**Product**
A solid-body, six-string electric guitar.

**Who it is for**
- Players who perform standing up and want bright and full sounds from one instrument.
- Dealers who set up and repair guitars with hand tools.

**Volume**
- 3,000 a year.

**Playing**
- Scale 648 mm with 22 frets, so players can change over without relearning.
- Width at the nut 40 to 45 mm.
- Takes standard ball-end string sets, 0.23 to 1.07 mm. At pitch they pull 380 N together, and up to 72 N singly.
- Hangs on an ordinary strap. No more than 4.5 kg.
- Fits a case 1,100 x 370 mm inside.

**Tuning**
- One turn of a tuning key takes up no more than 2 mm of string.
- Holds pitch without a separate lock.

**Sound**
- At least three distinct sounds, chosen with one movement while playing.
- At least one of them free of mains hum.
- Volume and tone adjustable while playing.
- No battery. Output to a 6.35 mm mono plug.

**Setting up**
- String height at fret 12 settable string by string, from 1.3 to 1.9 mm.
- Each string's sounding length adjustable over at least 5 mm.
- Distance from pickup to strings adjustable over at least 3 mm.
- Forward bow of the neck, from strings or season, can be corrected with a common tool while the neck stays on.

**Service and abuse**
- A dealer can replace a worn neck without woodwork.
- Controls and wiring can be reached with the neck in place.
- A 100 N pull on the cable, straight out of its socket, loosens nothing.
- Used on stages and in homes, in damp and dry seasons, with sweaty hands.

**Maker**
- A guitar workshop with small metalworking and moulding departments.
- Fret slots can only be sawn straight, 0.6 mm wide.

# The design

**What 380 N does to a long piece of wood**

The strings run about 11 mm above the body's face, so their pull bends the neck forward as well as compressing it. At fret 12 they pass some 12 mm in front of the neck's neutral axis: 380 x 12 = 4.6 N m. Strength is not the difficulty. The weakest section is behind the nut, where the truss rod's key slot is cut. Even there, a lever of 18 mm gives 6.8 N m on about 42 x 14 mm of maple beside the slot, or 5 MPa. Stiffness is the difficulty: I estimate a bow of about 0.3 mm, and the seasons add to it. The neck therefore needs an adjustable counterforce.

The other load cases are one string at 72 N on its tuner and saddle, and 100 N on the jack.

**A neck that comes off, with a flat head**

A glued neck would be stiff, but a dealer couldn't replace it without woodwork. I seat the heel in a pocket 16 mm deep and hold it with four 4 mm wood screws through a 3 mm steel plate. The strings try to lever it out with at most 380 x 27 mm = 10.3 N m. Over the 50 mm from the heel's end to the far screws, that is about 100 N on each of two screws, with 14 mm of thread in maple.

A head tilted back by 13° presses the strings into the nut, but over its 177 mm it drops 40 mm and needs a blank three times as thick. I keep the head parallel and step its face down 5 mm, so the neck comes out of a 19 mm blank. A small retainer holds down the two thinnest strings, which run to the farthest posts.

Six tuners in one row, 23.8 mm apart and slanted 16.2°, let each string run almost straight from nut to post. The row makes a long head, but the guitar is 989 mm long and the case allows 1,100.

**Straightening the neck**

A fixed steel bar would stiffen the neck but could not follow the seasons. I use a 5 mm mild steel rod in tension, behind the neutral axis and sloping 0.7° deeper toward the heel. At fret 12 it lies about 6 mm behind the axis, so 1,000 N gives 6 N m, enough to oppose the strings there. The M5 thread then carries about 70 MPa.

A nut at the heel would mean taking the neck off, so the nut faces the head. It takes a 4 mm hex key, whose 29 mm short arm has 32.5 mm of room. A flat-bottomed washer spreads the pull and leaves about 3.5 mm of maple behind its seat.

**Fretboard**

The board is rosewood, 5 mm thick, 42 mm wide at the nut and 51 mm at fret 12. The outer strings are 35 mm apart at the nut, which leaves 3.5 mm of board beside each. The surface flattens from 250 mm radius at the nut to 350 mm at the heel. Bought fret wire is pressed and glued into the 0.6 mm sawn slots.

**Tuning that stays put**

A plain peg takes up 19 mm of string a turn. The limit of 2 mm needs about 10:1, and spur gears of that ratio could be driven back by the string. A single-start worm on a 15-tooth wheel takes up 1.3 mm. Its lead angle is 4.8°, so it locks while friction stays above 0.083. A 72 N string puts 200 N mm on the post and 200 / 3.76 = 53 N of thrust on the worm.

**Bridge**

If the strings were anchored at the plate's rear lip, they would run nearly level over the saddles and hardly press on them. Instead they come up through the body from ferrules in its back. That steep approach seats the saddles, and the ball ends pull on the body, not on the bridge screws. Each saddle has two height screws, and a length screw against a spring.

**Three sounds without a battery**

Two single coils could cancel hum only when played together, and would lack the full sound. Two humbuckers would lose the bright sound. I put a humbucker at the neck and a slanted single coil at the bridge, with a three-way lever. The humbucker's coils are in series and opposed, so hum cancels. Pulling the tone knob grounds their junction for a thinner sound.

Controls, switch and humbucker hang on the pickguard. It is notched round the fretboard, so it lifts out with the neck in place once the strings are off.

**Body thickness against mass**

The body is mahogany, 44 mm thick. The switch reaches 33 mm down, so the control cavity is 38 mm deep and leaves a 6 mm floor. A 60 mm body would add roughly 0.1 m² x 16 mm x 600 kg/m³ = 1 kg and break the mass limit.

**Making 3,000 guitars and 18,000 tuners**

- **Wood:** body, neck and fretboard are routed, which asks for round pocket corners and gentle hollows. Glue faces stay bare of finish.
- **Plates:** bridge, neck and jack plates are laser-cut steel, drilled after any bending and chromed.
- **Six to a guitar:** these parts justify tools. Tuner bases and covers are stamped and formed; saddles and tuner buttons are die-cast zinc with draft.
- **Turned parts:** worms are free-cutting steel; wheels, posts and ferrules are brass.
- **Plastics:** bobbins, nut and switch tip are moulded ABS. The pickguard is routed from PVC sheet.
- **Bought:** strings, fret wire, magnets, coil wire, potentiometers, switch, jack and screws.

**Order of assembly**

The rod goes into the neck, then its filler strip, then the fretboard on two locating pins. Dots, frets, nut and tuners follow. Ferrules are pressed into the painted body. The single coil is hung in the bridge plate, and the saddled plate is screwed down over its ground wire. The jack goes in, then the neck, then the wired pickguard. Knobs, switch tip and strap buttons come before stringing and setting up.

**Check against the brief**

- **Scale, frets, nut width:** met: 648 mm, 22 and 42 mm.
- **Strings:** the standard set fits: met, with 4 mm ball ends in 5 mm ferrules, and the 1.07 mm string in a 1.15 mm nut slot and a 1.5 mm post slot. The neck's 380 N rests on the sums above: to be tested.
- **Mass and case:** met: 3.9 kg, 989 x 328 mm.
- **Strap:** met, with two buttons of 12 mm head and 7 mm waist.
- **Tuning:** met at 1.3 mm a turn. Holding pitch is to be tested, because greased brass on steel is not far above the friction needed.
- **Sounds:** three lever positions: met. The neck pickup alone cancels hum: to be tested. The other two positions, and the split humbucker, will hum.
- **Volume, tone, no battery, mono plug:** met.
- **String height:** met. A saddle moves 1 mm either way, which gives 1.1 to 2.1 mm at fret 12.
- **Sounding length:** met at 6.5 mm.
- **Pickup distance:** met. The single coil has 4 mm. The humbucker has 5.4 mm, of which about 3.7 mm is usable before a string pressed at the last fret touches its poles.
- **Neck bow:** access with a hex key is met; the amount of correction is to be tested. The rod only pulls the neck back, so it can't cure a backward warp.
- **Neck replacement, access to wiring:** met.
- **Cable pull:** 25 N on each of four wood screws: to be tested.
- **Damp and sweat:** the body is painted, and the bridge and tuners are plated: to be tested. Varnish for the neck and oil for the fretboard aren't in the model yet, and must be specified before release.

Two compromises remain. Straight frets under fanned strings leave the outer strings 0.8° off square. In the humbucker, a 10.4 mm keeper gives the pole screws sound edges but leaves room for a magnet only 10 mm wide, so the field may be weak; that needs measuring.

design.py (build123d, millimetres) builds the pieces and their assembly, and ends with product, the parts list, where each made piece names the folder of its shop programs. Its other words: bodies: what moves as one, the first standing still; joins: how the copies of a body hold; joints: a tree, each at 0 in the pose drawn; couples: gears, screws, belts and cables; followers: pushed along until they touch; springs: their two ends; cables: drawn only; order: each copy with the way it comes from, and how far; show: about six seconds of the product at work; stands: false if it is held, hung or bolted down; mounted: what a wall, door or bench holds; in_place: wound, tied or threaded where it sits; yearly: how many are made in a year; spec: the ratings, loads, sizes and flows of such a product; turn: leaves its place by turning. Part 1 of 2:

FILE: design.py
"""Solid-body electric guitar with a bolt-on neck.

Sizes are given on the guitar: x from the saddles toward the nut, y toward the bass side, z out of the body's face.
"""
from functools import cache
from math import acos, atan, cos, degrees, pi, prod, radians, sqrt, tan

from build123d import *


# Strings, bass first
SCALE, NUT_PITCH, BRIDGE_PITCH = 648, 7, 10.8
GAUGES = (1.07, 0.81, 0.61, 0.41, 0.28, 0.23)
SETBACKS, SADDLE_RUN = (4, 3, 1.5, 4, 1.5, 1.5), (-1, 5.5)  # behind the end of the scale, as set and as far as a saddle goes
APEX = SCALE * BRIDGE_PITCH / (BRIDGE_PITCH - NUT_PITCH)  # where the strings' lines meet
NUT_ACTION, ACTION = 0.3, 1.6  # over the frets, at the nut and at fret 12
STRING_HOLE_X, STRING_HOLE_D, STRING_MOUTH_D = -15.5, 3.2, 4.5  # the mouth eases the string's bend

# Body
BODY_T, BODY_EDGE_R = 44, 4  # thickness
JACK_ARC = [(-108, -139), (-91, -151), (-72, -159)]
BODY_OUTLINE = [(-41, -163.5), (-15, -160), (23, -147), (71, -120), (106, -111.5), (127, -114), (169, -130), (205, -136), (231, -131),
                (243, -123.5), (246.5, -114), (238, -105), (209, -96), (189, -83), (180, -60), (189, -39), (207, -30), (228, -27),
                (248, -25), (258, -16), (260, 0), (259, 17), (255, 26), (249, 31), (245, 38), (247.5, 46), (262, 72), (267, 95), (257, 122),
                (238, 134), (215, 135.5), (192, 131), (150, 116), (121, 109), (79, 122), (17, 152), (-38, 164), (-70.5, 159.5),
                (-103.5, 139.5), (-127, 107), (-140, 72), (-148.5, 0), (-147.5, -45), (-143, -76), (-130, -112)]
STRAP_AT = [(-148.5, 0), (267, 95)]
BELLY, HEEL_BEVEL, SCOOP_SLOPE, SCOOP_DEPTH = (120, 215, 135), (330, 0, 87), 0.5, 20  # cones cut from the back: x, y, radius
POCKET_DEPTH, POCKET_PLAY, HEEL_X, HEEL_R = 16, 0.15, 184, 6
CONTROL_DEPTH, CONTROL_W, HUM_DEPTH, SINGLE_DEPTH, CHANNEL_DEPTH = 38, 36, 25, 20, 14  # cavities
CHANNEL, CHANNEL_W = [(149, -39), (46, -93)], 12
PASSAGE_D, PASSAGE_L, JACK_BORE_D, JACK_BORE_L = 8, 78, 22, 36
NECK_SCREWS = [(x, y) for x in (194, 234) for y in (-15.5, 15.5)]
NECK_PLATE_T, NECK_PLATE_RIM, NECK_SCREW_HOLE = 3, 7, 4.5
FERRULE_D, FERRULE_L, FERRULE_RIM_D, FERRULE_RIM_T, FERRULE_BORE, FERRULE_SEAT, FERRULE_HOLE = 8, 9, 9.5, 1, 5, 6, 2.5
BALL_D = 4  # the strings' ball ends
BALL_Z = FERRULE_SEAT - FERRULE_RIM_T - BODY_T + (FERRULE_BORE - FERRULE_HOLE) / 2 / tan(radians(59)) - sqrt(BALL_D ** 2 - FERRULE_HOLE ** 2) / 2
STRAP_L, STRAP_D, STRAP_WAIST, STRAP_HOLE, FELT_T = 10, 12, 7, 3.8, 1

# Neck and fretboard
GLUE_Z, CROWN_Z, HEAD_Z = 3, 8, -2
NUT_W, OCTAVE_W, NUT_R, END_R = 42, 51, 250, 350
BOARD_X0, BOARD_X1, BOARD_R = 174, 655, 3
DEPTH_1, DEPTH_12 = 21, 22.5  # at frets 1 and 12
HEEL_FLARE, HEAD_FLARE, FLARE_W, FLARE_DEPTH = (305, 262), (640, 672), 56, 22.5
HEAD_BASS = [(652, 21), (657, 23), (660, 27.5), (662.5, 33), (666, 35.5), (672, 35.5)]
HEAD_TREBLE = [(817, -7), (825, -12.5), (829.5, -23), (829.5, -33), (826, -39.5), (816, -41.5), (800, -38.5), (768, -34.5), (742, -37),
               (722, -41.5), (704, -46.5), (692, -47), (684.5, -43.5), (674.5, -33), (664.5, -25), (652, -21)]
RAMP_R = 25
FRETS, FRET_H, FRET_BEVEL = range(1, 23), 1.2, 35  # the crown is half round
FRET_SLOT, FRET_SLOT_DEPTH, TANG_W, TANG_H, BARB_H = 0.6, 2, 0.55, 1.6, 1  # standard medium fret wire and its 0.6 mm slot
BOARD_PINS, PIN_D, PIN_L, PIN_HOLE, PIN_SEAT, PIN_RUN = [(594, 11), (265, -11)], 3, 6, 3.05, 2, 2  # place the board while it is glued; the second has a slot
NUT_T, NUT_TOP, NUT_SEAT = 4, 2.4, 3
NUT_SLOTS = (1.15, 0.9, 0.7, 0.5, 0.4, 0.4)  # just over each string's gauge
NUT_FALL = 4  # degrees: the slots fall toward the head, so the strings leave at the front face
DOT_FRETS, DOT_D, DOT_T, DOT_PAIR = (3, 5, 7, 9, 12, 15, 17, 19, 21), 6, 2, 13.5
SIDE_DOT_D, SIDE_DOT_L, SIDE_DOT_Z = 2, 3, 5
GLUE_PLAY = 0.1
ROD_D, ROD_Z, ROD_X0, ROD_X1, ROD_SLEEVE_D, ROD_SLEEVE_WALL = 5, -4, 210, 632, 6, 0.4  # single-action truss rod in a plastic sleeve
ROD_SLOPE = 0.7  # degrees: it lies deeper toward the heel, where it has more lever
ANCHOR_D, ANCHOR_H, WASHER_X, WASHER_W, WASHER_T, WASHER_HOLE = 10, 16, 622, 12, 1.5, 5.3
ROD_NUT_D, ROD_NUT_L, ROD_NUT_THREAD, ROD_NUT_HEX = 8, 20, 15, 4
ACCESS_X, ACCESS_W = 676, 8.4  # ends 32.5 from the nut: the short arm of an ISO 2936 4 mm key, 29 long, goes in straight
ROD_CHANNEL, ACCESS_Z = ROD_SLEEVE_D + GLUE_PLAY, ROD_Z - ACCESS_W / 2
RETAINER_AT, RETAINER_L, RETAINER_W, RETAINER_T, SPACER_D, SPACER_WALL, SPACER_L = (705, -13), 13, 5.5, 0.8, 4.5, 1, 6

# Tuners: origin on the post's axis at the back of the head, x along the row, y toward the button
POST_1, TUNER_PITCH, TUNER_ANGLE = (684, 20.5), 23.8, -16.2
MODULE, TEETH, SHIFT, BACKLASH, WORM_PITCH_D = 0.5, 15, 0.3, 0.1, 6
WORM_L, THREAD_L, SHOULDER_D, END_PLAY = 12, 9, 4.7, 0.2  # plain shoulders take the thrust
LEAD_ANGLE = degrees(atan(MODULE / WORM_PITCH_D))  # 4.8 degrees: self-locking
LEAD = pi * MODULE / cos(radians(LEAD_ANGLE))
WHEEL_R = TEETH * LEAD / (2 * pi)
WORM_X, WORM_Z = WHEEL_R + SHIFT * MODULE + WORM_PITCH_D / 2, -5.6
WORM_ROOT, WORM_TIP = WORM_PITCH_D / 2 - 1.25 * MODULE, WORM_PITCH_D / 2 + MODULE
GROOVE_TIP = LEAD / 2 - 2.5 * MODULE * tan(radians(20))
SHANK_D, SHANK_Y0, SHANK_Y1 = 3.5, -9, 22
WHEEL_W, WHEEL_BORE, HUB_D = 4, 4, 6
POST_D, POST_TOP, POST_WAIST, POST_SLOT, POST_SLOT_DEPTH, POST_HOLE, POST_HOLE_DEPTH, JOURNAL_D = 6, 24, 5, 1.5, 4.5, 2, 8, 4.5
BUSH_D, BUSH_L, BUSH_RIM_D, BUSH_RIM_T, BUSH_BORE = 8.8, 8, 11.5, 1.3, 6.1
BUTTON_W, BUTTON_H, BUTTON_T, BUTTON_Y, COLLAR_D, COLLAR_Y = 17.4, 13.8, 6, 22.5, 5.4, 14.8
BASE_T, BASE_R, COVER_T, COVER_R, CASE_X, CASE_L, CASE_H, NOTCH_D = 1.5, 0.75, 0.6, 0.4, 3, 17, 9.8, 2.4
EAR_SLOT, COVER_SLOT = SHANK_D + 0.1, SHANK_D + 0.5  # the ears place the worm, and the ends of the cover's slots close its bearings
LUG_X, LUG_W, LUG_HEAD = 2, 3, (4, 2.25, 0.5)  # a lug on each ear is staked over the cover
KNURL, WOOD_KNURL = 0.06, 0.1  # by which a knurled shank is over its hole; the crests, which bite 0.1 deeper into wood, are left off

# Bridge
PLATE_X0, PLATE_X1, PLATE_W, PLATE_T, PLATE_R, LIP_H, LIP_R = -33.5, 65.5, 82, 2.5, 5, 13.5, 2
PLATE_SCREWS = [(x, y) for x in (-24.5, 60) for y in (-36, 36)]
SADDLE_FRONT, SADDLE_REAR, SADDLE_W, SADDLE_H, GROOVE_DEPTH = 2.5, -22, 10.5, 6, 0.6
SADDLE_SLOT, SADDLE_SLOT_W, RAMP_W, HEIGHT_SCREWS = (-16, -5.5), 3.2, 1.3, [(-2.5, -2.9), (-2.5, 2.9)]
SADDLE_CROWN_R, SADDLE_RISE, SADDLE_FALL = 4, 42, 10  # the string's V groove: its arc, and its slopes in degrees behind and before it
SPRING_D, SPRING_WIRE, SADDLE_SPRING, HUM_SPRING = 4.4, 0.4, (5, 11.5), (9, 22)  # active coils and free length

# Single coil: x along its poles
SINGLE = Location((40.8, 0, 0), 73)
SINGLE_PITCH, SINGLE_L, SINGLE_W, SINGLE_TOP, ROD_MAGNET_D, ROD_MAGNET_L = 11, 73.5, 19.5, 8, 5, 17
SINGLE_SCREWS, EAR_R, FLANGE_T, SINGLE_BASE_T = [(-21.5, 15), (21.5, 15), (0, -15)], 5, 1.5, 1.5
SINGLE_Z, SINGLE_COIL_W = SINGLE_TOP - ROD_MAGNET_L, SINGLE_W - 3
SLEEVE_D, SLEEVE_WALL, SLEEVE_SQUEEZE, SINGLE_RUN = 8, 2.5, 4, (-3, 1)
EYELETS, EYELET_D, EYELET_RIM, EYELET_ROOM, SINGLE_LEAD, SINGLE_LEAD_D = [(-9, -12), (9, -12)], 2, 3.4, 5.5, (-18, -10.5), 2.5
CLINCH_HOLE, CLINCH_D, CLINCH_H, CLINCH_SHANK = 4.2, 6.3, 1.5, 0.9  # self-clinching nuts M2.5 and M3
SLEEVE_L, MAGNET_HOLE = SLEEVE_SQUEEZE - SINGLE_Z - FLANGE_T, ROD_MAGNET_D - 0.05
MAGNETS = [((i - 2.5) * SINGLE_PITCH, 0) for i in range(6)]

# Humbucker
HUM = Pos(149, 0)
HUM_W, HUM_L, HUM_H, HUM_TOP, HUM_T, HUM_CORNER, HUM_EDGE = 38, 70, 14.5, 7, 0.5, 3, 2
POLE_PITCH, POLE_X, POLE_HEAD, POLE_HOLE, HUM_SCREW_Y = 10.2, 8.85, 5, 5.5, 39
BOBBIN_W, BOBBIN_H, BOBBIN_CORE, BOBBIN_FLANGE, BOBBIN_PILOT = 17.2, 9, 7, 1.1, 1.6
BAR_L, BAR_T, SLUG_D, SPACER_W, HUM_BASE_T, LEG_W, LEG_Z = 60, 3, 5, 4, 1.2, 12, -16
MAGNET_W, KEEPER_HOLE = 10, 3.1
KEEPER_W = 2 * (2 * POLE_X - SLUG_D / 2 - MAGNET_W)  # the magnet touches keeper and slugs
BOBBIN_Z = HUM_TOP - HUM_T - 0.4 - BOBBIN_H
BAR_Z, SLUG_HOLE, SCREW_HOLE = BOBBIN_Z - BAR_T, SLUG_D - 0.05, 2.5
POLES = [(i - 2.5) * POLE_PITCH for i in range(6)]
HUM_COIL_W, LEAD_HOLE, LEAD_HOLE_D = 16.5, (15, -31), 4
HUM_SCREWS, HUM_RUN = [HUM * Pos(0, y) for y in (-HUM_SCREW_Y, HUM_SCREW_Y)], 2.7
HUM_SPRING_Z = LEG_Z + CLINCH_H
BOBBIN_SCREWS = [-2 * POLE_PITCH, 2 * POLE_PITCH]
START_HOLE, START_HOLE_D = -31, 1.6  # in each bobbin, for the lead from the coil's inner end

# Pickguard and controls
GUARD_T, GUARD_BEVEL, GUARD_PLAY = 2.3, 1.8, 0.5
FOIL_T, LOCK_T = 0.1, 0.5  # shielding foil and lock washers
GUARD_NOTCH = [(39, -42.5), (68, -42.5), (68, 10)]
GUARD_BASS = [(72.5, 32.5), (86.5, 51), (103.5, 61), (124, 65), (143, 61.5), (159.5, 53.5), (175.5, 48.5), (191.5, 47.5), (214, 50)]
GUARD_POINT = [(218, 37), (228, 24)]
GUARD_TREBLE = [(204, -24), (186, -30.5), (178, -38), (171.5, -51), (171, -66), (175, -80.5), (176.5, -90), (173, -98), (164, -101.5), (142, -98),
                (125, -97), (96, -100.5), (72, -109), (29, -133.5), (-18, -150.5), (-46, -154), (-75, -148.5), (-94.5, -137), (-99, -123),
                (-92.5, -109.5), (-70, -92.5), (-59, -80.5)]
GUARD_INNER = [(-40, -83), (-15, -79), (14.5, -64)]
GUARD_SCREWS = [(142, 54), (89.5, 45), (208, 43), (74.5, -9.5), (173.5, -34), (43, -49), (-55, -89), (167.5, -92.5), (77.5, -98), (-90, -128.5), (-18, -142.5)]
VOLUME_AT, TONE_AT, POT_BUSH, POT_SHAFT, POT_PULL = (-13.5, -116), (-60, -122), 8, 6, 3
KNOB_D, KNOB_H, KNOB_DOME, KNOB_Z, KNOB_RECESS, KNOB_RECESS_H, KNOB_BORE_H, KNOB_SCREW_Z = 19, 18, 3, 3.3, 14, 4, 14, 8.5
SWITCH = Location((31.3, -99, 0), 20)
SWITCH_PITCH, SWITCH_SLOT, LEVER_Z, LEVER_SWING, BLADE = 41.3, (27, 2), -14, 30, (4.5, 1.2)
TIP_Z, TIP_H, TIP_D0, TIP_D1, TIP_SOCKET = 7.5, 12, 7, 9.5, 8.5
JACK_PLATE_W, JACK_PLATE_T, JACK_SCREW_PITCH, JACK_BUSH = 34, 2, 24, 9.5  # 3/8 in bushing

# Wood screws: diameter, length
GUARD_SCREW, PLATE_SCREW, NECK_SCREW, STRAP_SCREW = (2.5, 12), (3, 25), (4, 45), (3.5, 30)
RETAINER_SCREW = (2.2, 16)
TUNER_SCREW = BOBBIN_SCREW = (2.2, 9.5)
M3_CLEAR, POSE = 3.4, Pos(0, 0, 164) * Rot(90, 0, 0)
LOW, HIGH = (Align.CENTER, Align.CENTER, Align.MIN), (Align.CENTER, Align.CENTER, Align.MAX)
FLIP = Rot(180, 0, 0)


def half_width(x):
    return NUT_W / 2 + (OCTAVE_W - NUT_W) * (SCALE - x) / SCALE


def board_radius(x):
    return NUT_R + (END_R - NUT_R) * (SCALE - x) / (SCALE - BOARD_X0)


def sag(x, y):
    return y * y / (2 * board_radius(x))


def fret_x(n):
    return SCALE / 2 ** (n / 12)


def string_y(i, x):
    return (2.5 - i) * BRIDGE_PITCH * (1 - x / APEX)


def string_z(i, x):
    """The underside of string i."""
    return CROWN_Z + FRET_H + NUT_ACTION + 2 * (ACTION - NUT_ACTION) * (1 - x / SCALE) - sag(x, string_y(i, x))


def rod_z(x):
    return ROD_Z - (WASHER_X - x) * tan(radians(ROD_SLOPE))


def pilot(screw, through):
    """Radius and depth of the pilot hole for a wood screw that first passes through so much."""
    return round(7 * screw[0]) / 20, screw[1] - through + 1


def body_edge():
    with BuildLine() as edge:
        arc = ThreePointArc(*JACK_ARC)
        Spline(arc @ 1, *BODY_OUTLINE, arc @ 0, tangents=(arc % 1, arc % 0), tangent_scalars=(1, 1))
    return edge.wire()


def on_edge(point):
    """A place on the body's side, half way down, with z outward."""
    edge = body_edge()
    along = edge.tangent_at(edge.param_at_point(point))
    return Plane((*point, -BODY_T / 2), x_dir=along, z_dir=(along.Y, -along.X, 0)).location


STRAPS = [on_edge(p) for p in STRAP_AT]
JACK, JACK_R = on_edge(JACK_ARC[1]), ThreePointArc(*JACK_ARC).radius
JACK_SCREWS = [Pos(0, j * JACK_SCREW_PITCH / 2, -JACK_R) * Rot(0, degrees(i * JACK_SCREW_PITCH / 2 / JACK_R), 0) * Pos(0, 0, JACK_R)
               for i in (-1, 1) for j in (-1, 1)]
PASSAGE = SINGLE * Pos(-25, 0, -7) * Rot(0, 70, 0)  # slants down from the single coil to the controls
STRING_HOLES = [(STRING_HOLE_X, string_y(i, 0)) for i in range(6)]
DOTS = [((fret_x(n) + fret_x(n - 1)) / 2, y) for n in DOT_FRETS for y in ((-DOT_PAIR, DOT_PAIR) if n == 12 else (0,))]
SIDE_DOTS = [Pos(x + y / 4, half_width(x + y / 4), SIDE_DOT_Z) * Rot(-90, 0, 0) for x, y in DOTS]
TUNERS = [Location((*POST_1, -POCKET_DEPTH), TUNER_ANGLE) * Pos(i * TUNER_PITCH, 0) for i in range(6)]
TUNER_SCREWS = [TUNERS[0] * Pos(CASE_X + (i - 0.5) * TUNER_PITCH, 0) * FLIP for i in range(7)]  # neighbours share one
SADDLES = [Pos(-back, string_y(i, 0), string_z(i, 0) - (sqrt(2) - 1) * GAUGES[i] / 2 + GROOVE_DEPTH - SADDLE_H) for i, back in enumerate(SETBACKS)]
SADDLE_CROWN_Z = SADDLE_H - GROOVE_DEPTH - SADDLE_CROWN_R
LIP_HOLES = [Pos(PLATE_X0, s.position.Y, s.position.Z + SADDLE_H / 2) * Rot(0, -90, 0) for s in SADDLES]
ROD_BED = Pos(WASHER_X, 0, ROD_Z) * Rot(0, -ROD_SLOPE, 0) * Pos(-WASHER_X, 0)
ANCHOR_X, ROD = ROD_X0 + 4, ROD_BED * Rot(0, 90, 0)
ANCHOR_BORE, WASHER = Pos(-ANCHOR_X, 0, -GLUE_Z) * ROD * Pos(0, 0, ANCHOR_X), ROD * Pos(0, 0, WASHER_X + 0.03)
FILLER_X0, FILLER_W = ANCHOR_X + ANCHOR_D / 2 + 0.5, ROD_CHANNEL - GLUE_PLAY
ROD_SLEEVE_L, PIN_DEPTH = WASHER_X - FILLER_X0 - 0.3, PIN_L - PIN_SEAT + 0.5
POTS = [Pos(*p, -FOIL_T - LOCK_T) for p in (VOLUME_AT, TONE_AT)]

# Mid-lines of bent sheet
LIP_LINE = [(PLATE_X0 + PLATE_T / 2, LIP_H), (PLATE_X0 + PLATE_T / 2, PLATE_T / 2), (PLATE_X1, PLATE_T / 2)]
EAR_Y = (WORM_L + END_PLAY + BASE_T) / 2
BASE_LINE = [(-EAR_Y, -CASE_H), (-EAR_Y, -BASE_T / 2), (EAR_Y, -BASE_T / 2), (EAR_Y, -CASE_H)]
FOOT_X, FOOT_W, CASE_W = TUNER_PITCH / 2 - 0.1, WORM_L + END_PLAY - 2 * BASE_R, 2 * EAR_Y + BASE_T
SIDE_Y, END_X = (size / 2 + COVER_R + COVER_T / 2 for size in (CASE_W, CASE_L))
LID_Z, RIM_Z = -CASE_H - COVER_T / 2, -BASE_T - 0.2
SIDE_LINE, END_LINE = ([(-wall, RIM_Z), (-wall, LID_Z), (wall, LID_Z), (wall, RIM_Z)] for wall in (SIDE_Y, END_X))
COVER_SLOT_Z = WORM_Z + (COVER_SLOT - EAR_SLOT) / 2
WINDOW_W, WINDOW_Y, WINDOW_Z = LUG_W + 0.1, EAR_Y - BASE_T / 2 - 0.05, COVER_R + COVER_T - CASE_H
HUM_BASE_W, HUM_BASE_L = HUM_W - 2 * HUM_T - GLUE_PLAY, HUM_L - 2 * HUM_T - GLUE_PLAY
LEG_Y, RELIEF_Y = (HUM_BASE_L - HUM_BASE_T) / 2 - 0.1, HUM_BASE_L / 2 - 3.5 * HUM_BASE_T
LEG_HALF = [(LEG_Y, BAR_Z - HUM_BASE_T / 2), (LEG_Y, LEG_Z - HUM_BASE_T / 2), (HUM_SCREW_Y + 5, LEG_Z - HUM_BASE_T / 2)]
LEG_LINE = [(-y, z) for y, z in LEG_HALF[::-1]] + LEG_HALF
WING_LINE = [(-RETAINER_L / 2, -1.2), (2 - RETAINER_L / 2, RETAINER_T / 2), (RETAINER_L / 2 - 2, RETAINER_T / 2), (RETAINER_L / 2, -1.2)]


def bent(line, t, r):
    """The section of sheet t thick, bent along a mid-line with inside radius r."""
    with BuildSketch() as section:
        with BuildLine():
            FilletPolyline(*line, radius=r + t / 2)
        trace(line_width=t)
    return section.sketch


def turned(*points):
    """A round piece from its half section, as (radius, z)."""
    with BuildPart() as piece:
        with BuildSketch(Plane.XZ):
            Polygon(*points, align=None)
        revolve(axis=Axis.Z)
    return piece.part


def tube(d, bore, length):
    return turned((bore / 2, 0), (d / 2, 0), (d / 2, length), (bore / 2, length))


def neck_pocket(play=POCKET_PLAY, end=HEEL_X, r=HEEL_R):
    with BuildSketch() as pocket:
        x0, x1 = end - play, HEEL_FLARE[1] + 2 * HEEL_R
        w0, w1 = half_width(x0) + play, half_width(x1) + play
        Polygon((x0, w0), (x0, -w0), (x1, -w1), (x1, w1), align=None)
        fillet(pocket.vertices(), r)
    return pocket.sketch


def pocket_mouth():
    """Opens the pocket on the treble side, where its wall would run out to nothing."""
    with BuildSketch() as mouth:
        with Locations((240, -25)):
            RectangleRounded(64, 24, HEEL_R)
    return mouth.sketch


def hum_cavity():
    with BuildSketch() as cavity:
        with Locations(HUM):
            RectangleRounded(HUM_W + 2, HUM_L + 3, 4.5)
            RectangleRounded(LEG_W + 6, 2 * HUM_SCREW_Y + 12, 4.5)
    return cavity.sketch


def single_outline(room=0):
    with BuildSketch() as outline:
        SlotOverall(SINGLE_L + 2 * room, SINGLE_W + 2 * room)
        with Locations(*SINGLE_SCREWS):
            Circle(EAR_R + room)
        make_hull()
    return outline.sketch


def control_cavity(w=CONTROL_W):
    with BuildSketch() as cavity:
        with BuildLine(mode=Mode.PRIVATE) as line:
            ThreePointArc(TONE_AT, VOLUME_AT, CHANNEL[1])
        SlotArc(line.edge(), w)
    return cavity.sketch

def wire_channel():
    with BuildSketch() as channel:
        SlotCenterPoint((Vector(CHANNEL[0]) + CHANNEL[1]) / 2, CHANNEL[1], CHANNEL_W)
    return channel.sketch


def cavities():
    return [("neck pocket", neck_pocket(), POCKET_DEPTH), ("pocket mouth", pocket_mouth(), POCKET_DEPTH),
            ("control cavity", control_cavity(), CONTROL_DEPTH), ("wire channel", wire_channel(), CHANNEL_DEPTH),
            ("humbucker cavity", hum_cavity(), HUM_DEPTH), ("single coil cavity", SINGLE * single_outline(1), SINGLE_DEPTH)]


def edge_holes():
    return [(STRAPS, *pilot(STRAP_SCREW, STRAP_L)), ([JACK * p for p in JACK_SCREWS], *pilot(GUARD_SCREW, JACK_PLATE_T)),
            ([JACK], JACK_BORE_D / 2, JACK_BORE_L), ([PASSAGE], PASSAGE_D / 2, PASSAGE_L)]


def make_body():
    """Three boards glued edge to edge along x, drawn as one"""
    with BuildPart() as body:
        with BuildSketch():
            make_face(body_edge().edges())
        extrude(amount=BODY_T, dir=(0, 0, -1))
        fillet(body.edges().group_by(Axis.Z)[0] + body.edges().group_by(Axis.Z)[-1], BODY_EDGE_R)
        for x, y, r in (BELLY, HEEL_BEVEL):
            with Locations(Location((x, y, -BODY_T - 1), 90)):
                Cone(r + 1 / SCOOP_SLOPE, r - SCOOP_DEPTH / SCOOP_SLOPE, SCOOP_DEPTH + 1, align=LOW, mode=Mode.SUBTRACT)
        for _, outline, depth in cavities():
            extrude(outline, amount=depth, dir=(0, 0, -1), mode=Mode.SUBTRACT)
        for places, radius, depth in [
                (GUARD_SCREWS, *pilot(GUARD_SCREW, GUARD_T)), (PLATE_SCREWS, *pilot(PLATE_SCREW, PLATE_T)),
                (NECK_SCREWS, NECK_SCREW_HOLE / 2, BODY_T), (STRING_HOLES, STRING_HOLE_D / 2, BODY_T),
                ([Pos(*p, -BODY_T) * FLIP for p in STRING_HOLES], FERRULE_D / 2, FERRULE_L + 0.5), *edge_holes()]:
            with Locations(*places):
                Hole(radius, depth)
        with Locations(JACK * FLIP * Pos(0, 0, JACK_BORE_L)):
            Cone(JACK_BORE_D / 2, 0, 0.3 * JACK_BORE_D, align=LOW, mode=Mode.SUBTRACT)  # the drill's point
    return body.part


def neck_outline():
    with BuildSketch() as outline:
        with BuildLine():
            heel, top, tip = (HEEL_X, half_width(HEEL_X)), HEAD_BASS[-1], HEAD_TREBLE[0]
            row = Line(top, tip) % 0
            Spline(*HEAD_BASS, tangents=((1, 0), row), tangent_scalars=(1, 1))
            Spline(*HEAD_TREBLE, tangents=(row, (-1, 0)), tangent_scalars=(1, 1))
            FilletPolyline(HEAD_BASS[0], heel, (heel[0], -heel[1]), HEAD_TREBLE[-1], radius=HEEL_R)
        make_face()
    return outline.sketch


@cache
def neck_back():
    """The carved back: an oval shaft, and a flare into the heel and into the head."""
    def section(x, flare):
        depth = DEPTH_1 + (DEPTH_12 - DEPTH_1) * (fret_x(1) - x) / (fret_x(1) - fret_x(12)) - (CROWN_Z - GLUE_Z - 1)
        with BuildSketch(Plane.YZ.offset(x)) as oval:
            with Locations((0, GLUE_Z + 1)):
                Ellipse(half_width(x) + 0.3 + FLARE_W * flare, depth + (FLARE_DEPTH - depth) * flare)
        return oval.sketch

    flares = [[section(x0 + (x1 - x0) * k / 8, (k / 8) ** 2) for k in range(9)] for x0, x1 in (HEEL_FLARE, HEAD_FLARE)]
    return [loft(sections, mode=Mode.PRIVATE) for sections in ([flares[0][0], flares[1][0]], *flares)]


def rod_pockets():
    def pocket(x0, x1, w, r):
        with BuildSketch() as outline:
            with Locations(((x0 + x1) / 2, 0)):
                RectangleRounded(x1 - x0, w, r)
        return outline.sketch

    return [("rod channel", pocket(ANCHOR_X - 3, WASHER_X + 4, ROD_CHANNEL, 2.5), ROD_Z - ROD_SLEEVE_D / 2),
            ("key slot", pocket(WASHER_X, ACCESS_X, ACCESS_W, 2), ACCESS_Z), ("washer seat", pocket(WASHER_X, WASHER_X + 3.2, WASHER_W + 2.8, 1.3), ACCESS_Z)]


RAMP_X = BOARD_X1 + sqrt(RAMP_R ** 2 - (RAMP_R - GLUE_Z + HEAD_Z) ** 2)


def make_neck():
    back = neck_back()
    with BuildPart() as waste:
        with Locations(((HEEL_FLARE[1] + HEAD_FLARE[1]) / 2, 0, GLUE_Z)):
            Box(HEAD_FLARE[1] - HEEL_FLARE[1], 100, 30, align=HIGH)
        add(back, mode=Mode.SUBTRACT)
    with BuildPart() as neck:
        with BuildSketch(Plane.XY.offset(GLUE_Z)):
            add(neck_outline())
        extrude(amount=GLUE_Z + POCKET_DEPTH, dir=(0, 0, -1))
        add(waste.part, mode=Mode.SUBTRACT)
        with BuildSketch(Plane.XZ):
            with Locations((RAMP_X + 100, HEAD_Z + RAMP_R)):
                SlotCenterToCenter(200, 2 * RAMP_R)
        extrude(amount=60, both=True, mode=Mode.SUBTRACT)
        for _, outline, floor in rod_pockets():
            extrude(Pos(0, 0, floor) * outline, amount=GLUE_Z - floor, mode=Mode.SUBTRACT)
        extrude(ROD_BED * Pos(0, 0, -ROD_SLEEVE_D / 2) * rod_pockets()[0][1], amount=ROD_SLEEVE_D + 2, mode=Mode.SUBTRACT)
        for places, radius, depth in [
                ([(ANCHOR_X, 0, GLUE_Z)], (ANCHOR_D + GLUE_PLAY) / 2, ANCHOR_H), (TUNERS, BUSH_D / 2, POCKET_DEPTH),
                ([(*p, GLUE_Z) for p in BOARD_PINS], PIN_HOLE / 2, PIN_DEPTH),
                ([(*RETAINER_AT, HEAD_Z)], *pilot(RETAINER_SCREW, SPACER_L + RETAINER_T)), (TUNER_SCREWS, *pilot(TUNER_SCREW, BASE_T)),
                ([Pos(*p, -POCKET_DEPTH) * FLIP for p in NECK_SCREWS], *pilot(NECK_SCREW, NECK_PLATE_T + BODY_T - POCKET_DEPTH))]:
            with Locations(*places):
                Hole(radius, depth)
    return neck.part


def board_section(x, bottom, rise=0):
    w, top = half_width(x), CROWN_Z + rise
    with BuildSketch() as section:
        with BuildLine():
            arc = ThreePointArc((w, top - sag(x, w)), (0, top), (-w, top - sag(x, w)))
            Polyline(arc @ 1, (-w, bottom), (w, bottom), arc @ 0)
        make_face()
    return section.sketch


def make_fretboard():
    """The slots are sawn, so frets and nut are straight, not bowed 0.2 mm toward the bridge"""
    with BuildPart() as board:
        for x in (BOARD_X0, BOARD_X1):
            with BuildSketch(Plane.YZ.offset(x)):
                add(board_section(x, GLUE_Z))
        loft()
        fillet(board.edges().filter_by(Axis.Z).group_by(Axis.X)[0], BOARD_R)
        with Locations((SCALE + NUT_T / 2, 0, CROWN_Z - NUT_SEAT)):
            Box(NUT_T + GLUE_PLAY, 2 * NUT_W, NUT_SEAT + 1, align=LOW, mode=Mode.SUBTRACT)
        for x in map(fret_x, FRETS):
            with BuildSketch(Plane.YZ.offset(x)):
                with Locations((0, CROWN_Z)):
                    Rectangle(2 * OCTAVE_W, 4 * FRET_SLOT_DEPTH)
                with Locations((0, CROWN_Z - board_radius(x))):
                    Circle(board_radius(x) - FRET_SLOT_DEPTH, mode=Mode.SUBTRACT)
        extrude(amount=FRET_SLOT / 2, both=True, mode=Mode.SUBTRACT)
        with BuildSketch(Plane.XY.offset(GLUE_Z)):
            with Locations(BOARD_PINS[0]):
                Circle(PIN_HOLE / 2)
            with Locations(BOARD_PINS[1]):
                SlotCenterToCenter(PIN_RUN, PIN_HOLE)
        extrude(amount=PIN_SEAT, mode=Mode.SUBTRACT)
        with Locations(*[(x, y, CROWN_Z - sag(x, y)) for x, y in DOTS]):
            Hole((DOT_D + GLUE_PLAY) / 2, DOT_T)
        with Locations(*SIDE_DOTS):
            Hole((SIDE_DOT_D + GLUE_PLAY) / 2, SIDE_DOT_L)
    return board.part


def make_fret(n):
    """A length of fret wire as pressed in: its crown seats on the board, and its ends are trimmed flush and bevelled."""
    x = fret_x(n)
    w, low = half_width(x), -sag(x, half_width(x))
    with BuildPart() as fret:
        with BuildSketch(Plane.XZ):
            Circle(FRET_H)
            split(bisect_by=Plane.XZ, keep=Keep.BOTTOM)
            with Locations((0, -TANG_H / 2)):
                Rectangle(TANG_W, TANG_H)
                Rectangle(FRET_SLOT + WOOD_KNURL, BARB_H)  # the barbs, as one ridge a side without the points that bite 0.1 deeper
        revolve(axis=Axis((0, 0, -board_radius(x)), (1, 0, 0)))
        with BuildSketch(Plane.YZ):
            top = w - 3 * tan(radians(FRET_BEVEL))
            Polygon((w, low - 3), (w, low), (top, low + 3), (-top, low + 3), (-w, low), (-w, low - 3), align=None)
        extrude(amount=2 * FRET_H, both=True, mode=Mode.INTERSECT)
    return fret.part


def make_nut(slotted=True):
    """The slots have upright walls, which a bent string can't climb."""
    floor = CROWN_Z - NUT_SEAT
    with BuildPart() as nut:
        with BuildSketch(Plane.XY.offset(floor)):
            with Locations((SCALE + NUT_T / 2, 0)):
                Rectangle(NUT_T, NUT_W)
        extrude(amount=NUT_SEAT + NUT_TOP + 1, taper=1)
        with BuildSketch(Plane.YZ.offset(SCALE)):
            add(board_section(SCALE - NUT_T, floor - 1, NUT_TOP))
        extrude(amount=2 * NUT_T, both=True, mode=Mode.INTERSECT)
        if slotted:
            for i, w in enumerate(NUT_SLOTS):
                with Locations(Pos(SCALE, string_y(i, SCALE), string_z(i, SCALE)) * Rot(0, NUT_FALL, 0)):
                    Box(3 * NUT_T, w, NUT_TOP, align=LOW, mode=Mode.SUBTRACT)
    return nut.part


def make_rod(d, length):
    """Dots, pins, magnets, slugs, pot shafts and the truss rod, which is threaded M5 at both ends."""
    with BuildPart() as rod:
        Cylinder(d / 2, length, align=LOW)
    return rod.part


def make_bar(length, w, h):
    """Coil spacer, bar magnet and capacitor."""
    with BuildPart() as bar:
        Box(length, w, h, align=LOW)
    return bar.part


def make_filler():
    """A wedge that lies on the rod's sleeve and backs the washer."""
    with BuildPart() as filler:
        with BuildSketch():
            Polygon(*[(x, rod_z(x) + ROD_SLEEVE_D / 2) for x in (FILLER_X0, WASHER_X)], (WASHER_X, GLUE_Z), (FILLER_X0, GLUE_Z), align=None)
        extrude(amount=FILLER_W)
    return filler.part


def make_coil_spacer():
    return make_bar(BAR_L, SPACER_W, BAR_T)


def make_anchor():
    with BuildPart() as anchor:
        Cylinder(ANCHOR_D / 2, ANCHOR_H, align=HIGH)
        with Locations(ANCHOR_BORE):
            Hole(ROD_D / 2, ANCHOR_D)
    return anchor.part


def make_rod_washer():
    """Flat below, so that its seat leaves the neck's back thick, and wide, to spread the rod's pull."""
    with BuildPart() as washer:
        with BuildSketch():
            with Locations((ACCESS_W / 2 - 0.1, 0)):
                RectangleRounded(GLUE_Z - ACCESS_Z - 0.5, WASHER_W, 1, align=(Align.MAX, Align.CENTER))
        extrude(amount=WASHER_T)
        Hole(WASHER_HOLE / 2)
    return washer.part


def make_rod_nut():
    r, bore, socket = ROD_NUT_D / 2, ROD_D / 2, ROD_NUT_HEX / 2
    with BuildPart() as nut:
        add(turned((bore, 0), (r - 0.3, 0), (r, 0.3), (r, ROD_NUT_L - 0.3), (r - 0.3, ROD_NUT_L), (socket, ROD_NUT_L), (socket, ROD_NUT_THREAD), (bore, ROD_NUT_THREAD)))
        with BuildSketch(Plane.XY.offset(ROD_NUT_THREAD)):
            RegularPolygon(socket + 0.03, 6, major_radius=False)  # for an ISO 2936 4 mm hex key
        extrude(amount=ROD_NUT_L - ROD_NUT_THREAD, mode=Mode.SUBTRACT)
    return nut.part


def make_retainer():
    with BuildPart() as retainer:
        with BuildSketch(Plane.YZ):
            add(bent(WING_LINE, RETAINER_T, RETAINER_T))
        extrude(amount=RETAINER_W / 2, both=True)
        Hole(NOTCH_D / 2)
    return retainer.part


def worm_slot(z, way, w):
    """Half of the worm's bearing, open along z."""
    with BuildPart() as slot:
        with BuildSketch(Plane.XZ):
            SlotCenterPoint((WORM_X, z + 3 * way), (WORM_X, z), w)
        extrude(amount=WORM_L, both=True)
    return slot.part


def lug_length(staked):
    return COVER_T if staked else COVER_T + prod(LUG_HEAD) / (LUG_W * BASE_T)


def make_tuner_base(staked=True):
    slot = worm_slot(WORM_Z, -1, EAR_SLOT)
    with BuildPart() as base:
        with BuildSketch(Plane.YZ.offset(CASE_X)):
            add(bent(BASE_LINE, BASE_T, BASE_R))
        extrude(amount=CASE_L / 2, both=True)
        with Locations((CASE_X, 0)):
            Box(2 * FOOT_X, FOOT_W, BASE_T, align=HIGH)
            with GridLocations(TUNER_PITCH, 0, 2, 1):
                Hole(NOTCH_D / 2)
        Hole(JOURNAL_D / 2 + 0.05)
        add(slot, mode=Mode.SUBTRACT)
        with Locations((LUG_X, 0, -CASE_H)), GridLocations(0, 2 * EAR_Y, 1, 2):
            Box(LUG_W, BASE_T, lug_length(staked), align=HIGH)
            if staked:
                with Locations((0, 0, -COVER_T)):
                    Box(*LUG_HEAD, align=HIGH)
    return base.part


def make_tuner_cover():
    """A box whose lid seats on the ears; the windows for their lugs run through its bends."""
    slot = worm_slot(COVER_SLOT_Z, 1, COVER_SLOT)
    with BuildPart() as cover:
        with BuildSketch(Plane.YZ.offset(CASE_X)):
            add(bent(SIDE_LINE, COVER_T, COVER_R))
        extrude(amount=CASE_L / 2, both=True)
        with BuildSketch(Plane.XZ.shift_origin((CASE_X, 0, 0))):
            add(bent(END_LINE, COVER_T, COVER_R))
        extrude(amount=CASE_W / 2, both=True)
        add(slot, mode=Mode.SUBTRACT)
        with Locations((LUG_X, 0, WINDOW_Z)), GridLocations(0, 2 * WINDOW_Y + 4, 1, 2):
            Box(WINDOW_W, 4, 4, align=HIGH, mode=Mode.SUBTRACT)
    return cover.part


def worm_blank():
    """The shank's end is knurled for the button."""
    r, grip = SHANK_D / 2, (SHANK_D + KNURL) / 2
    steps = [(WORM_TIP, THREAD_L / 2), (SHOULDER_D / 2, THREAD_L / 2), (SHOULDER_D / 2, WORM_L / 2), (r, WORM_L / 2)]
    return turned((0, SHANK_Y0), (r - 0.3, SHANK_Y0), (r, SHANK_Y0 + 0.3), *[(x, -z) for x, z in steps[::-1]], *steps,
                  (r, COLLAR_Y - 0.5), (grip, COLLAR_Y), (grip, SHANK_Y1 - 0.4), (r - 0.4, SHANK_Y1), (0, SHANK_Y1))


def make_worm():
    """Single start, left hand: the pitch rises as the button is turned anticlockwise."""
    root, tip = WORM_ROOT, WORM_TIP
    with BuildPart() as turn:
        with BuildSketch(Plane.XZ):
            mouth = GROOVE_TIP / 2 + (tip + 0.1 - root) * tan(radians(20))
            Polygon((root, -GROOVE_TIP / 2), (tip + 0.1, -mouth), (tip + 0.1, mouth), (root, GROOVE_TIP / 2), align=None)
        with BuildLine():
            Helix(LEAD, LEAD, root, lefthand=True)
        sweep(is_frenet=True)
    with BuildPart() as worm:
        add(worm_blank())
        for k in range(-4, 4):
            add(Pos(0, 0, k * LEAD) * turn.part, mode=Mode.SUBTRACT)
    return worm.part


WHEEL_Z0, WHEEL_Z1, HUB_Z = WORM_Z - WHEEL_W / 2, WORM_Z + WHEEL_W / 2, -BASE_T - 0.1
WHEEL_TIP = WHEEL_R + (1 + SHIFT) * MODULE

def make_wheel():
    """Involute teeth, slanted at the worm's lead angle."""
    base, root, twist = WHEEL_R * cos(radians(20)), WHEEL_TIP - 2.25 * MODULE, -degrees(WHEEL_W * tan(radians(LEAD_ANGLE)) / WHEEL_R)

    def flank(r, side, tooth):
        roll, thick = acos(min(base / r, 1)), LEAD / 2 + 2 * SHIFT * MODULE * tan(radians(20)) - BACKLASH
        half = thick / (2 * WHEEL_R) + tan(radians(20)) - radians(20) - tan(roll) + roll
        return Vector(r, 0).rotate(Axis.Z, side * degrees(half) + tooth * 360 / TEETH - twist / 2)

    radii = [root, base, WHEEL_R, (WHEEL_R + WHEEL_TIP) / 2, WHEEL_TIP]
    with BuildSketch(Plane.XY.offset(WHEEL_Z0)) as teeth:
        with BuildLine():
            for k in range(TEETH):
                rise, fall = Spline(*[flank(r, -1, k) for r in radii]), Spline(*[flank(r, 1, k) for r in radii])
                RadiusArc(rise @ 1, fall @ 1, -WHEEL_TIP)
                RadiusArc(fall @ 0, flank(root, -1, k + 1), -root)
        make_face()
    with BuildPart() as wheel:
        add(Solid.extrude_linear_with_rotation(teeth.sketch.face(), (0, 0, WHEEL_Z0), (0, 0, WHEEL_W), twist))
        with Locations((0, 0, WHEEL_Z1)):
            Cylinder(HUB_D / 2, HUB_Z - WHEEL_Z1, align=LOW)
        Hole(WHEEL_BORE / 2)
    return wheel.part


def make_post():
    """The string's end goes down the centre hole and out through the slot; the foot is knurled for the wheel."""
    r, waist, grip = POST_D / 2, POST_WAIST / 2, (WHEEL_BORE + KNURL) / 2
    with BuildPart() as post:
        add(turned((0, WHEEL_Z0), (grip - 0.4, WHEEL_Z0), (grip, WHEEL_Z0 + 0.4), (grip, HUB_Z), (JOURNAL_D / 2, HUB_Z), (JOURNAL_D / 2, 0), (r, 0),
                   (r, POST_TOP - 7.5), (waist, POST_TOP - 6), (waist, POST_TOP - 3.5), (r, POST_TOP - 2), (r, POST_TOP - 0.6), (r - 0.6, POST_TOP), (0, POST_TOP)))
        with Locations((0, 0, POST_TOP)):
            Hole(POST_HOLE / 2, POST_HOLE_DEPTH)
            Box(POST_D + 1, POST_SLOT, POST_SLOT_DEPTH, align=HIGH, mode=Mode.SUBTRACT)
    return post.part


def make_bushing():
    r, rim, bore = (BUSH_D + WOOD_KNURL) / 2, BUSH_RIM_D / 2, BUSH_BORE / 2
    return turned((bore, -BUSH_L), (r - 0.4, -BUSH_L), (r, 0.6 - BUSH_L), (r, 0), (rim, 0), (rim, BUSH_RIM_T - 0.8), (rim - 1.2, BUSH_RIM_T), (bore, BUSH_RIM_T))


def make_button(drilled=True):
    with BuildPart() as button:
        Sphere(1, rotation=(0, 0, 90))
        scale(by=(BUTTON_W / 2, BUTTON_H / 2, BUTTON_T / 2))
        with Locations(Pos(0, COLLAR_Y - BUTTON_Y) * Rot(90, 0, 0)):
            Cone(COLLAR_D / 2 + 0.1, COLLAR_D / 2, 6, align=HIGH)
            if drilled:
                Hole(SHANK_D / 2, SHANK_Y1 - COLLAR_Y + 0.3)
    return button.part


def make_bridge_plate():
    with BuildPart() as plate:
        with BuildSketch(Plane.XZ):
            add(bent(LIP_LINE, PLATE_T, LIP_R))
        extrude(amount=PLATE_W / 2, both=True)
        fillet(plate.edges().filter_by(Axis.Z).group_by(Axis.X)[-1], PLATE_R)
        fillet(plate.edges().filter_by(Axis.X).group_by(Axis.Z)[-1], LIP_R)
        with BuildSketch():
            add(bridge_cutouts())
        extrude(amount=PLATE_T, mode=Mode.SUBTRACT)
        with Locations(*[(*p, PLATE_T) for p in PLATE_SCREWS]):
            CounterSinkHole(M3_CLEAR / 2, PLATE_SCREW[0], counter_sink_angle=90)
        with Locations(*[(*p, PLATE_T) for p in STRING_HOLES]):
            CounterSinkHole(STRING_HOLE_D / 2, STRING_MOUTH_D / 2, counter_sink_angle=90)
        with Locations(*LIP_HOLES):
            Hole(M3_CLEAR / 2, PLATE_T + 1)
    return plate.part


def bridge_cutouts():
    with BuildSketch() as cutouts:
        with Locations(SINGLE):
            SlotOverall(SINGLE_L + 2, SINGLE_W + 2)
            with Locations(*SINGLE_SCREWS):
                Circle(M3_CLEAR / 2)
    return cutouts.sketch


def make_saddle(drilled=True):
    """The string comes up through the slot and over the crown, and leaves at x = 0; the V centres every gauge."""
    with BuildPart() as groove:
        with BuildLine(Plane.XZ) as path:
            crown = CenterArc((0, SADDLE_CROWN_Z), SADDLE_CROWN_R, 90 - SADDLE_FALL, SADDLE_FALL + SADDLE_RISE)
            PolarLine(crown @ 0, SADDLE_FRONT, -SADDLE_FALL)
            PolarLine(crown @ 1, -SADDLE_SLOT[1], 180 + SADDLE_RISE)
        with BuildSketch(Plane.YZ.shift_origin((0, 0, SADDLE_H - GROOVE_DEPTH))):
            w = RAMP_W / 2
            Polygon((0, 0), (w, w), (w + 0.2, 4), (-w - 0.2, 4), (-w, w), align=None)
        sweep()
    with BuildPart() as saddle:
        with BuildSketch():
            with Locations(((SADDLE_FRONT + SADDLE_REAR) / 2, 0)):
                RectangleRounded(SADDLE_FRONT - SADDLE_REAR, SADDLE_W, 1)
        extrude(amount=SADDLE_H, taper=1.5)
        fillet(saddle.edges().group_by(Axis.Z)[-1], 0.5)
        with BuildSketch():
            with Locations((sum(SADDLE_SLOT) / 2, 0)):
                SlotOverall(SADDLE_SLOT[1] - SADDLE_SLOT[0], SADDLE_SLOT_W)
        extrude(amount=SADDLE_H, taper=-2.5, mode=Mode.SUBTRACT)
        add(groove.part, mode=Mode.SUBTRACT)
        if drilled:
            with Locations(*HEIGHT_SCREWS):
                Hole(1.5)
            with Locations(Pos(SADDLE_REAR, 0, SADDLE_H / 2) * Rot(0, -90, 0)):
                Hole(1.5, SADDLE_SLOT[0] - SADDLE_REAR + 2)
    return saddle.part


def saddle_spring_length(setback):
    return SADDLE_REAR - setback - PLATE_X0 - PLATE_T


def make_spring(length):
    return tube(SPRING_D, SPRING_D - 2 * SPRING_WIRE, length)


def make_ferrule():
    r, rim, bore, hole = (FERRULE_D + WOOD_KNURL) / 2, FERRULE_RIM_D / 2, FERRULE_BORE / 2, FERRULE_HOLE / 2
    seat = FERRULE_RIM_T - FERRULE_SEAT
    return turned((hole, -FERRULE_L), (r - 0.4, -FERRULE_L), (r, 0.6 - FERRULE_L), (r, 0), (rim, 0), (rim, FERRULE_RIM_T - 0.4), (rim - 0.4, FERRULE_RIM_T),
                  (bore, FERRULE_RIM_T), (bore, seat), (hole, seat - (bore - hole) / tan(radians(59))))


def make_neck_plate():
    with BuildPart() as plate:
        with BuildSketch():
            (x0, y0), (x1, y1) = NECK_SCREWS[0], NECK_SCREWS[-1]
            with Locations(((x0 + x1) / 2, 0)):
                RectangleRounded(x1 - x0 + 2 * NECK_PLATE_RIM, y1 - y0 + 2 * NECK_PLATE_RIM, 5)
        extrude(amount=NECK_PLATE_T)
        with Locations(*[(*p, NECK_PLATE_T) for p in NECK_SCREWS]):
            CounterSinkHole(NECK_SCREW_HOLE / 2, NECK_SCREW[0], counter_sink_angle=90)
    return plate.part


def make_strap_button():
    r, waist, hole, head = STRAP_D / 2, STRAP_WAIST / 2, STRAP_HOLE / 2, STRAP_SCREW[0]
    return turned((hole, 0), (r - 0.5, 0), (r - 0.5, 1), (waist, 3.5), (waist, 5.5), (r, STRAP_L - 1.5), (r, STRAP_L - 0.5), (r - 0.5, STRAP_L),
                  (head, STRAP_L), (hole, STRAP_L - head + hole))


def make_flange(lower):
    with BuildPart() as flange:
        with BuildSketch():
            if lower:
                add(single_outline())
                with Locations(*SINGLE_SCREWS):
                    Circle(M3_CLEAR / 2, mode=Mode.SUBTRACT)
                with Locations(*EYELETS):
                    Circle(EYELET_D / 2 + 0.05, mode=Mode.SUBTRACT)
                with Locations(SINGLE_LEAD):
                    Circle(SINGLE_LEAD_D / 2, mode=Mode.SUBTRACT)
            else:
                SlotOverall(SINGLE_L, SINGLE_W)
        extrude(amount=FLANGE_T)
        with Locations(*MAGNETS):
            Hole(MAGNET_HOLE / 2)
    return flange.part


def single_base_plan():
    """It stays clear of the eyelets, and of the leads where they pass the flange."""
    with BuildSketch() as plan:
        add(single_outline())
        with Locations(*EYELETS):
            Circle(EYELET_ROOM / 2, mode=Mode.SUBTRACT)
        SlotCenterPoint(Vector(SINGLE_LEAD) - (0, 3), SINGLE_LEAD, EYELET_ROOM, mode=Mode.SUBTRACT)
    return plan.sketch


def make_single_base():
    with BuildPart() as base:
        with BuildSketch():
            add(single_base_plan())
        extrude(amount=SINGLE_BASE_T)
        with Locations(*SINGLE_SCREWS):
            Hole(CLINCH_HOLE / 2)
    return base.part


def make_coil(span, core, w, h):
    with BuildPart() as coil:
        with BuildSketch():
            SlotCenterToCenter(span, w)
            SlotCenterToCenter(span, core, mode=Mode.SUBTRACT)
        extrude(amount=h)
    return coil.part


def make_bobbin(hole_d, start_hole=True):
    """The holes grip in their middle third, and have draft toward both faces."""
    pins = [turned((0, 0), (r + 0.05, 0), (r, BOBBIN_H / 3), (r, 2 * BOBBIN_H / 3), (r + 0.05, BOBBIN_H), (0, BOBBIN_H)) for r in (hole_d / 2, BOBBIN_PILOT / 2)]
    with BuildPart() as bobbin:
        with BuildSketch():
            SlotCenterToCenter(5 * POLE_PITCH, BOBBIN_W)
        extrude(amount=BOBBIN_FLANGE)
        with BuildSketch(Plane.XY.offset(BOBBIN_FLANGE)):
            SlotCenterToCenter(5 * POLE_PITCH, BOBBIN_W)
        with BuildSketch(Plane.XY.offset(BOBBIN_FLANGE + 0.2)):
            SlotCenterToCenter(5 * POLE_PITCH, BOBBIN_CORE)
        loft()
        mirror(about=Plane.XY.offset(BOBBIN_H / 2))
        with BuildSketch():
            SlotCenterToCenter(5 * POLE_PITCH, BOBBIN_CORE)
        extrude(amount=BOBBIN_H)
        for pin, count in zip(pins, (6, 5)):
            with GridLocations(POLE_PITCH, 0, count, 1):
                add(pin, mode=Mode.SUBTRACT)
        if start_hole:
            with Locations((START_HOLE, 0)):
                Cylinder(START_HOLE_D / 2, 2 * BOBBIN_FLANGE, align=LOW, mode=Mode.SUBTRACT)
    return bobbin.part


def make_keeper():
    """The pole screws stand 1.5 d or more from every edge; the round ends clear the lead's grommet."""
    with BuildPart() as keeper:
        with BuildSketch():
            SlotOverall(BAR_L, KEEPER_W)
        extrude(amount=BAR_T)
        with GridLocations(POLE_PITCH, 0, 6, 1):
            Hole(KEEPER_HOLE / 2)
        with Locations(*[(x, 0) for x in BOBBIN_SCREWS]):
            Hole(NOTCH_D / 2)
    return keeper.part


def hum_base_plan():
    """The flat of the baseplate, with a relief at each side of each leg."""
    with BuildSketch() as plan:
        RectangleRounded(HUM_BASE_W, HUM_BASE_L, HUM_CORNER - HUM_T)
        with GridLocations(0, 2 * RELIEF_Y + 10, 1, 2):
            Rectangle(LEG_W + 3, 10, mode=Mode.SUBTRACT)
    return plan.sketch


HUM_BASE_HOLES = [(POLE_X, y, M3_CLEAR) for y in POLES] + [(x, y, NOTCH_D) for x in (-POLE_X, POLE_X) for y in BOBBIN_SCREWS] + [(*LEAD_HOLE, LEAD_HOLE_D)]


def make_hum_base():
    with BuildPart() as base:
        with BuildSketch(Plane.XY.offset(BAR_Z - HUM_BASE_T)):
            add(hum_base_plan())
        extrude(amount=HUM_BASE_T)
        with BuildSketch(Plane.YZ):
            add(bent(LEG_LINE, HUM_BASE_T, HUM_BASE_T))
        extrude(amount=LEG_W / 2, both=True)
        for x, y, d in HUM_BASE_HOLES + [(0, y, CLINCH_HOLE) for y in (-HUM_SCREW_Y, HUM_SCREW_Y)]:
            with Locations((x, y)):
                Hole(d / 2)
    return base.part


def hum_form(inset):
    with BuildPart() as form:
        with BuildSketch(Plane.XY.offset(HUM_TOP - HUM_H)):
            RectangleRounded(HUM_W - 2 * inset, HUM_L - 2 * inset, HUM_CORNER - inset)
        extrude(amount=HUM_H - inset)
        fillet(form.edges().group_by(Axis.Z)[-1], HUM_EDGE - inset)
    return form.part


def make_hum_cover():
    with BuildPart() as cover:
        add(hum_form(0))
        add(hum_form(HUM_T), mode=Mode.SUBTRACT)
        with Locations(*[(POLE_X, y, HUM_TOP) for y in POLES]):
            Hole(POLE_HOLE / 2)
    return cover.part


def guard_outline():
    with BuildSketch() as outline:
        with BuildLine():
            FilletPolyline(*GUARD_NOTCH, radius=PLATE_R)
            Spline(GUARD_NOTCH[-1], *GUARD_BASS, tangents=((0, 1), (1, 0.2)), tangent_scalars=(1, 1))
            ThreePointArc(GUARD_BASS[-1], *GUARD_POINT)
            Line(GUARD_POINT[-1], GUARD_TREBLE[0])
            Spline(*GUARD_TREBLE)
            Spline(GUARD_TREBLE[-1], *GUARD_INNER, GUARD_NOTCH[0])
        make_face()
    return outline.sketch


def control_holes():
    with BuildSketch() as holes:
        with Locations(VOLUME_AT, TONE_AT):
            Circle(POT_BUSH / 2 + 0.25)
        with Locations(SWITCH):
            SlotOverall(*SWITCH_SLOT)
            with GridLocations(SWITCH_PITCH, 0, 2, 1):
                Circle(M3_CLEAR / 2)
    return holes.sketch


def make_pickguard():
    """Notched round the fretboard's end, so that it lifts out with the neck in place."""
    with BuildPart() as guard:
        extrude(guard_outline(), amount=GUARD_T, dir=(0, 0, 1))
        chamfer(guard.edges().group_by(Axis.Z)[-1], GUARD_BEVEL)
        with BuildSketch():
            add([neck_pocket(GUARD_PLAY, BOARD_X0, BOARD_R), control_holes()])
            with Locations(HUM):
                RectangleRounded(HUM_W + 2 * GUARD_PLAY, HUM_L + 2 * GUARD_PLAY, HUM_CORNER + GUARD_PLAY)
                with GridLocations(0, 2 * HUM_SCREW_Y, 1, 2):
                    Circle(1.45)
        extrude(amount=GUARD_T, mode=Mode.SUBTRACT)
        with Locations(*[(*p, GUARD_T) for p in GUARD_SCREWS]):
            CounterSinkHole(1.5, GUARD_SCREW[0], counter_sink_angle=90)
    return guard.part


def make_foil():
    with BuildPart() as foil:
        with BuildSketch():
            add(control_cavity(CONTROL_W - 2))
            add(control_holes(), mode=Mode.SUBTRACT)
        extrude(amount=FOIL_T, dir=(0, 0, -1))
    return foil.part


def make_knob():
    """Domed, with a knurled side."""
    r, bore, recess = KNOB_D / 2, POT_SHAFT / 2 + 0.05, KNOB_RECESS / 2
    with BuildPart() as knob:
        with BuildSketch(Plane.XZ):
            with BuildLine():
                side = Polyline((0, KNOB_H), (0, KNOB_BORE_H), (bore, KNOB_BORE_H), (bore, KNOB_RECESS_H), (recess, KNOB_RECESS_H), (recess, 0),
                                (r - 0.5, 0), (r, 0.5), (r, KNOB_H - KNOB_DOME))
                TangentArc(side @ 0, side @ 1, tangent=(1, 0))
            make_face()
        revolve(axis=Axis.Z)
        with Locations(Pos(r, 0, KNOB_SCREW_Z) * Rot(0, 90, 0)):
            Hole(1.5, r)
    return knob.part
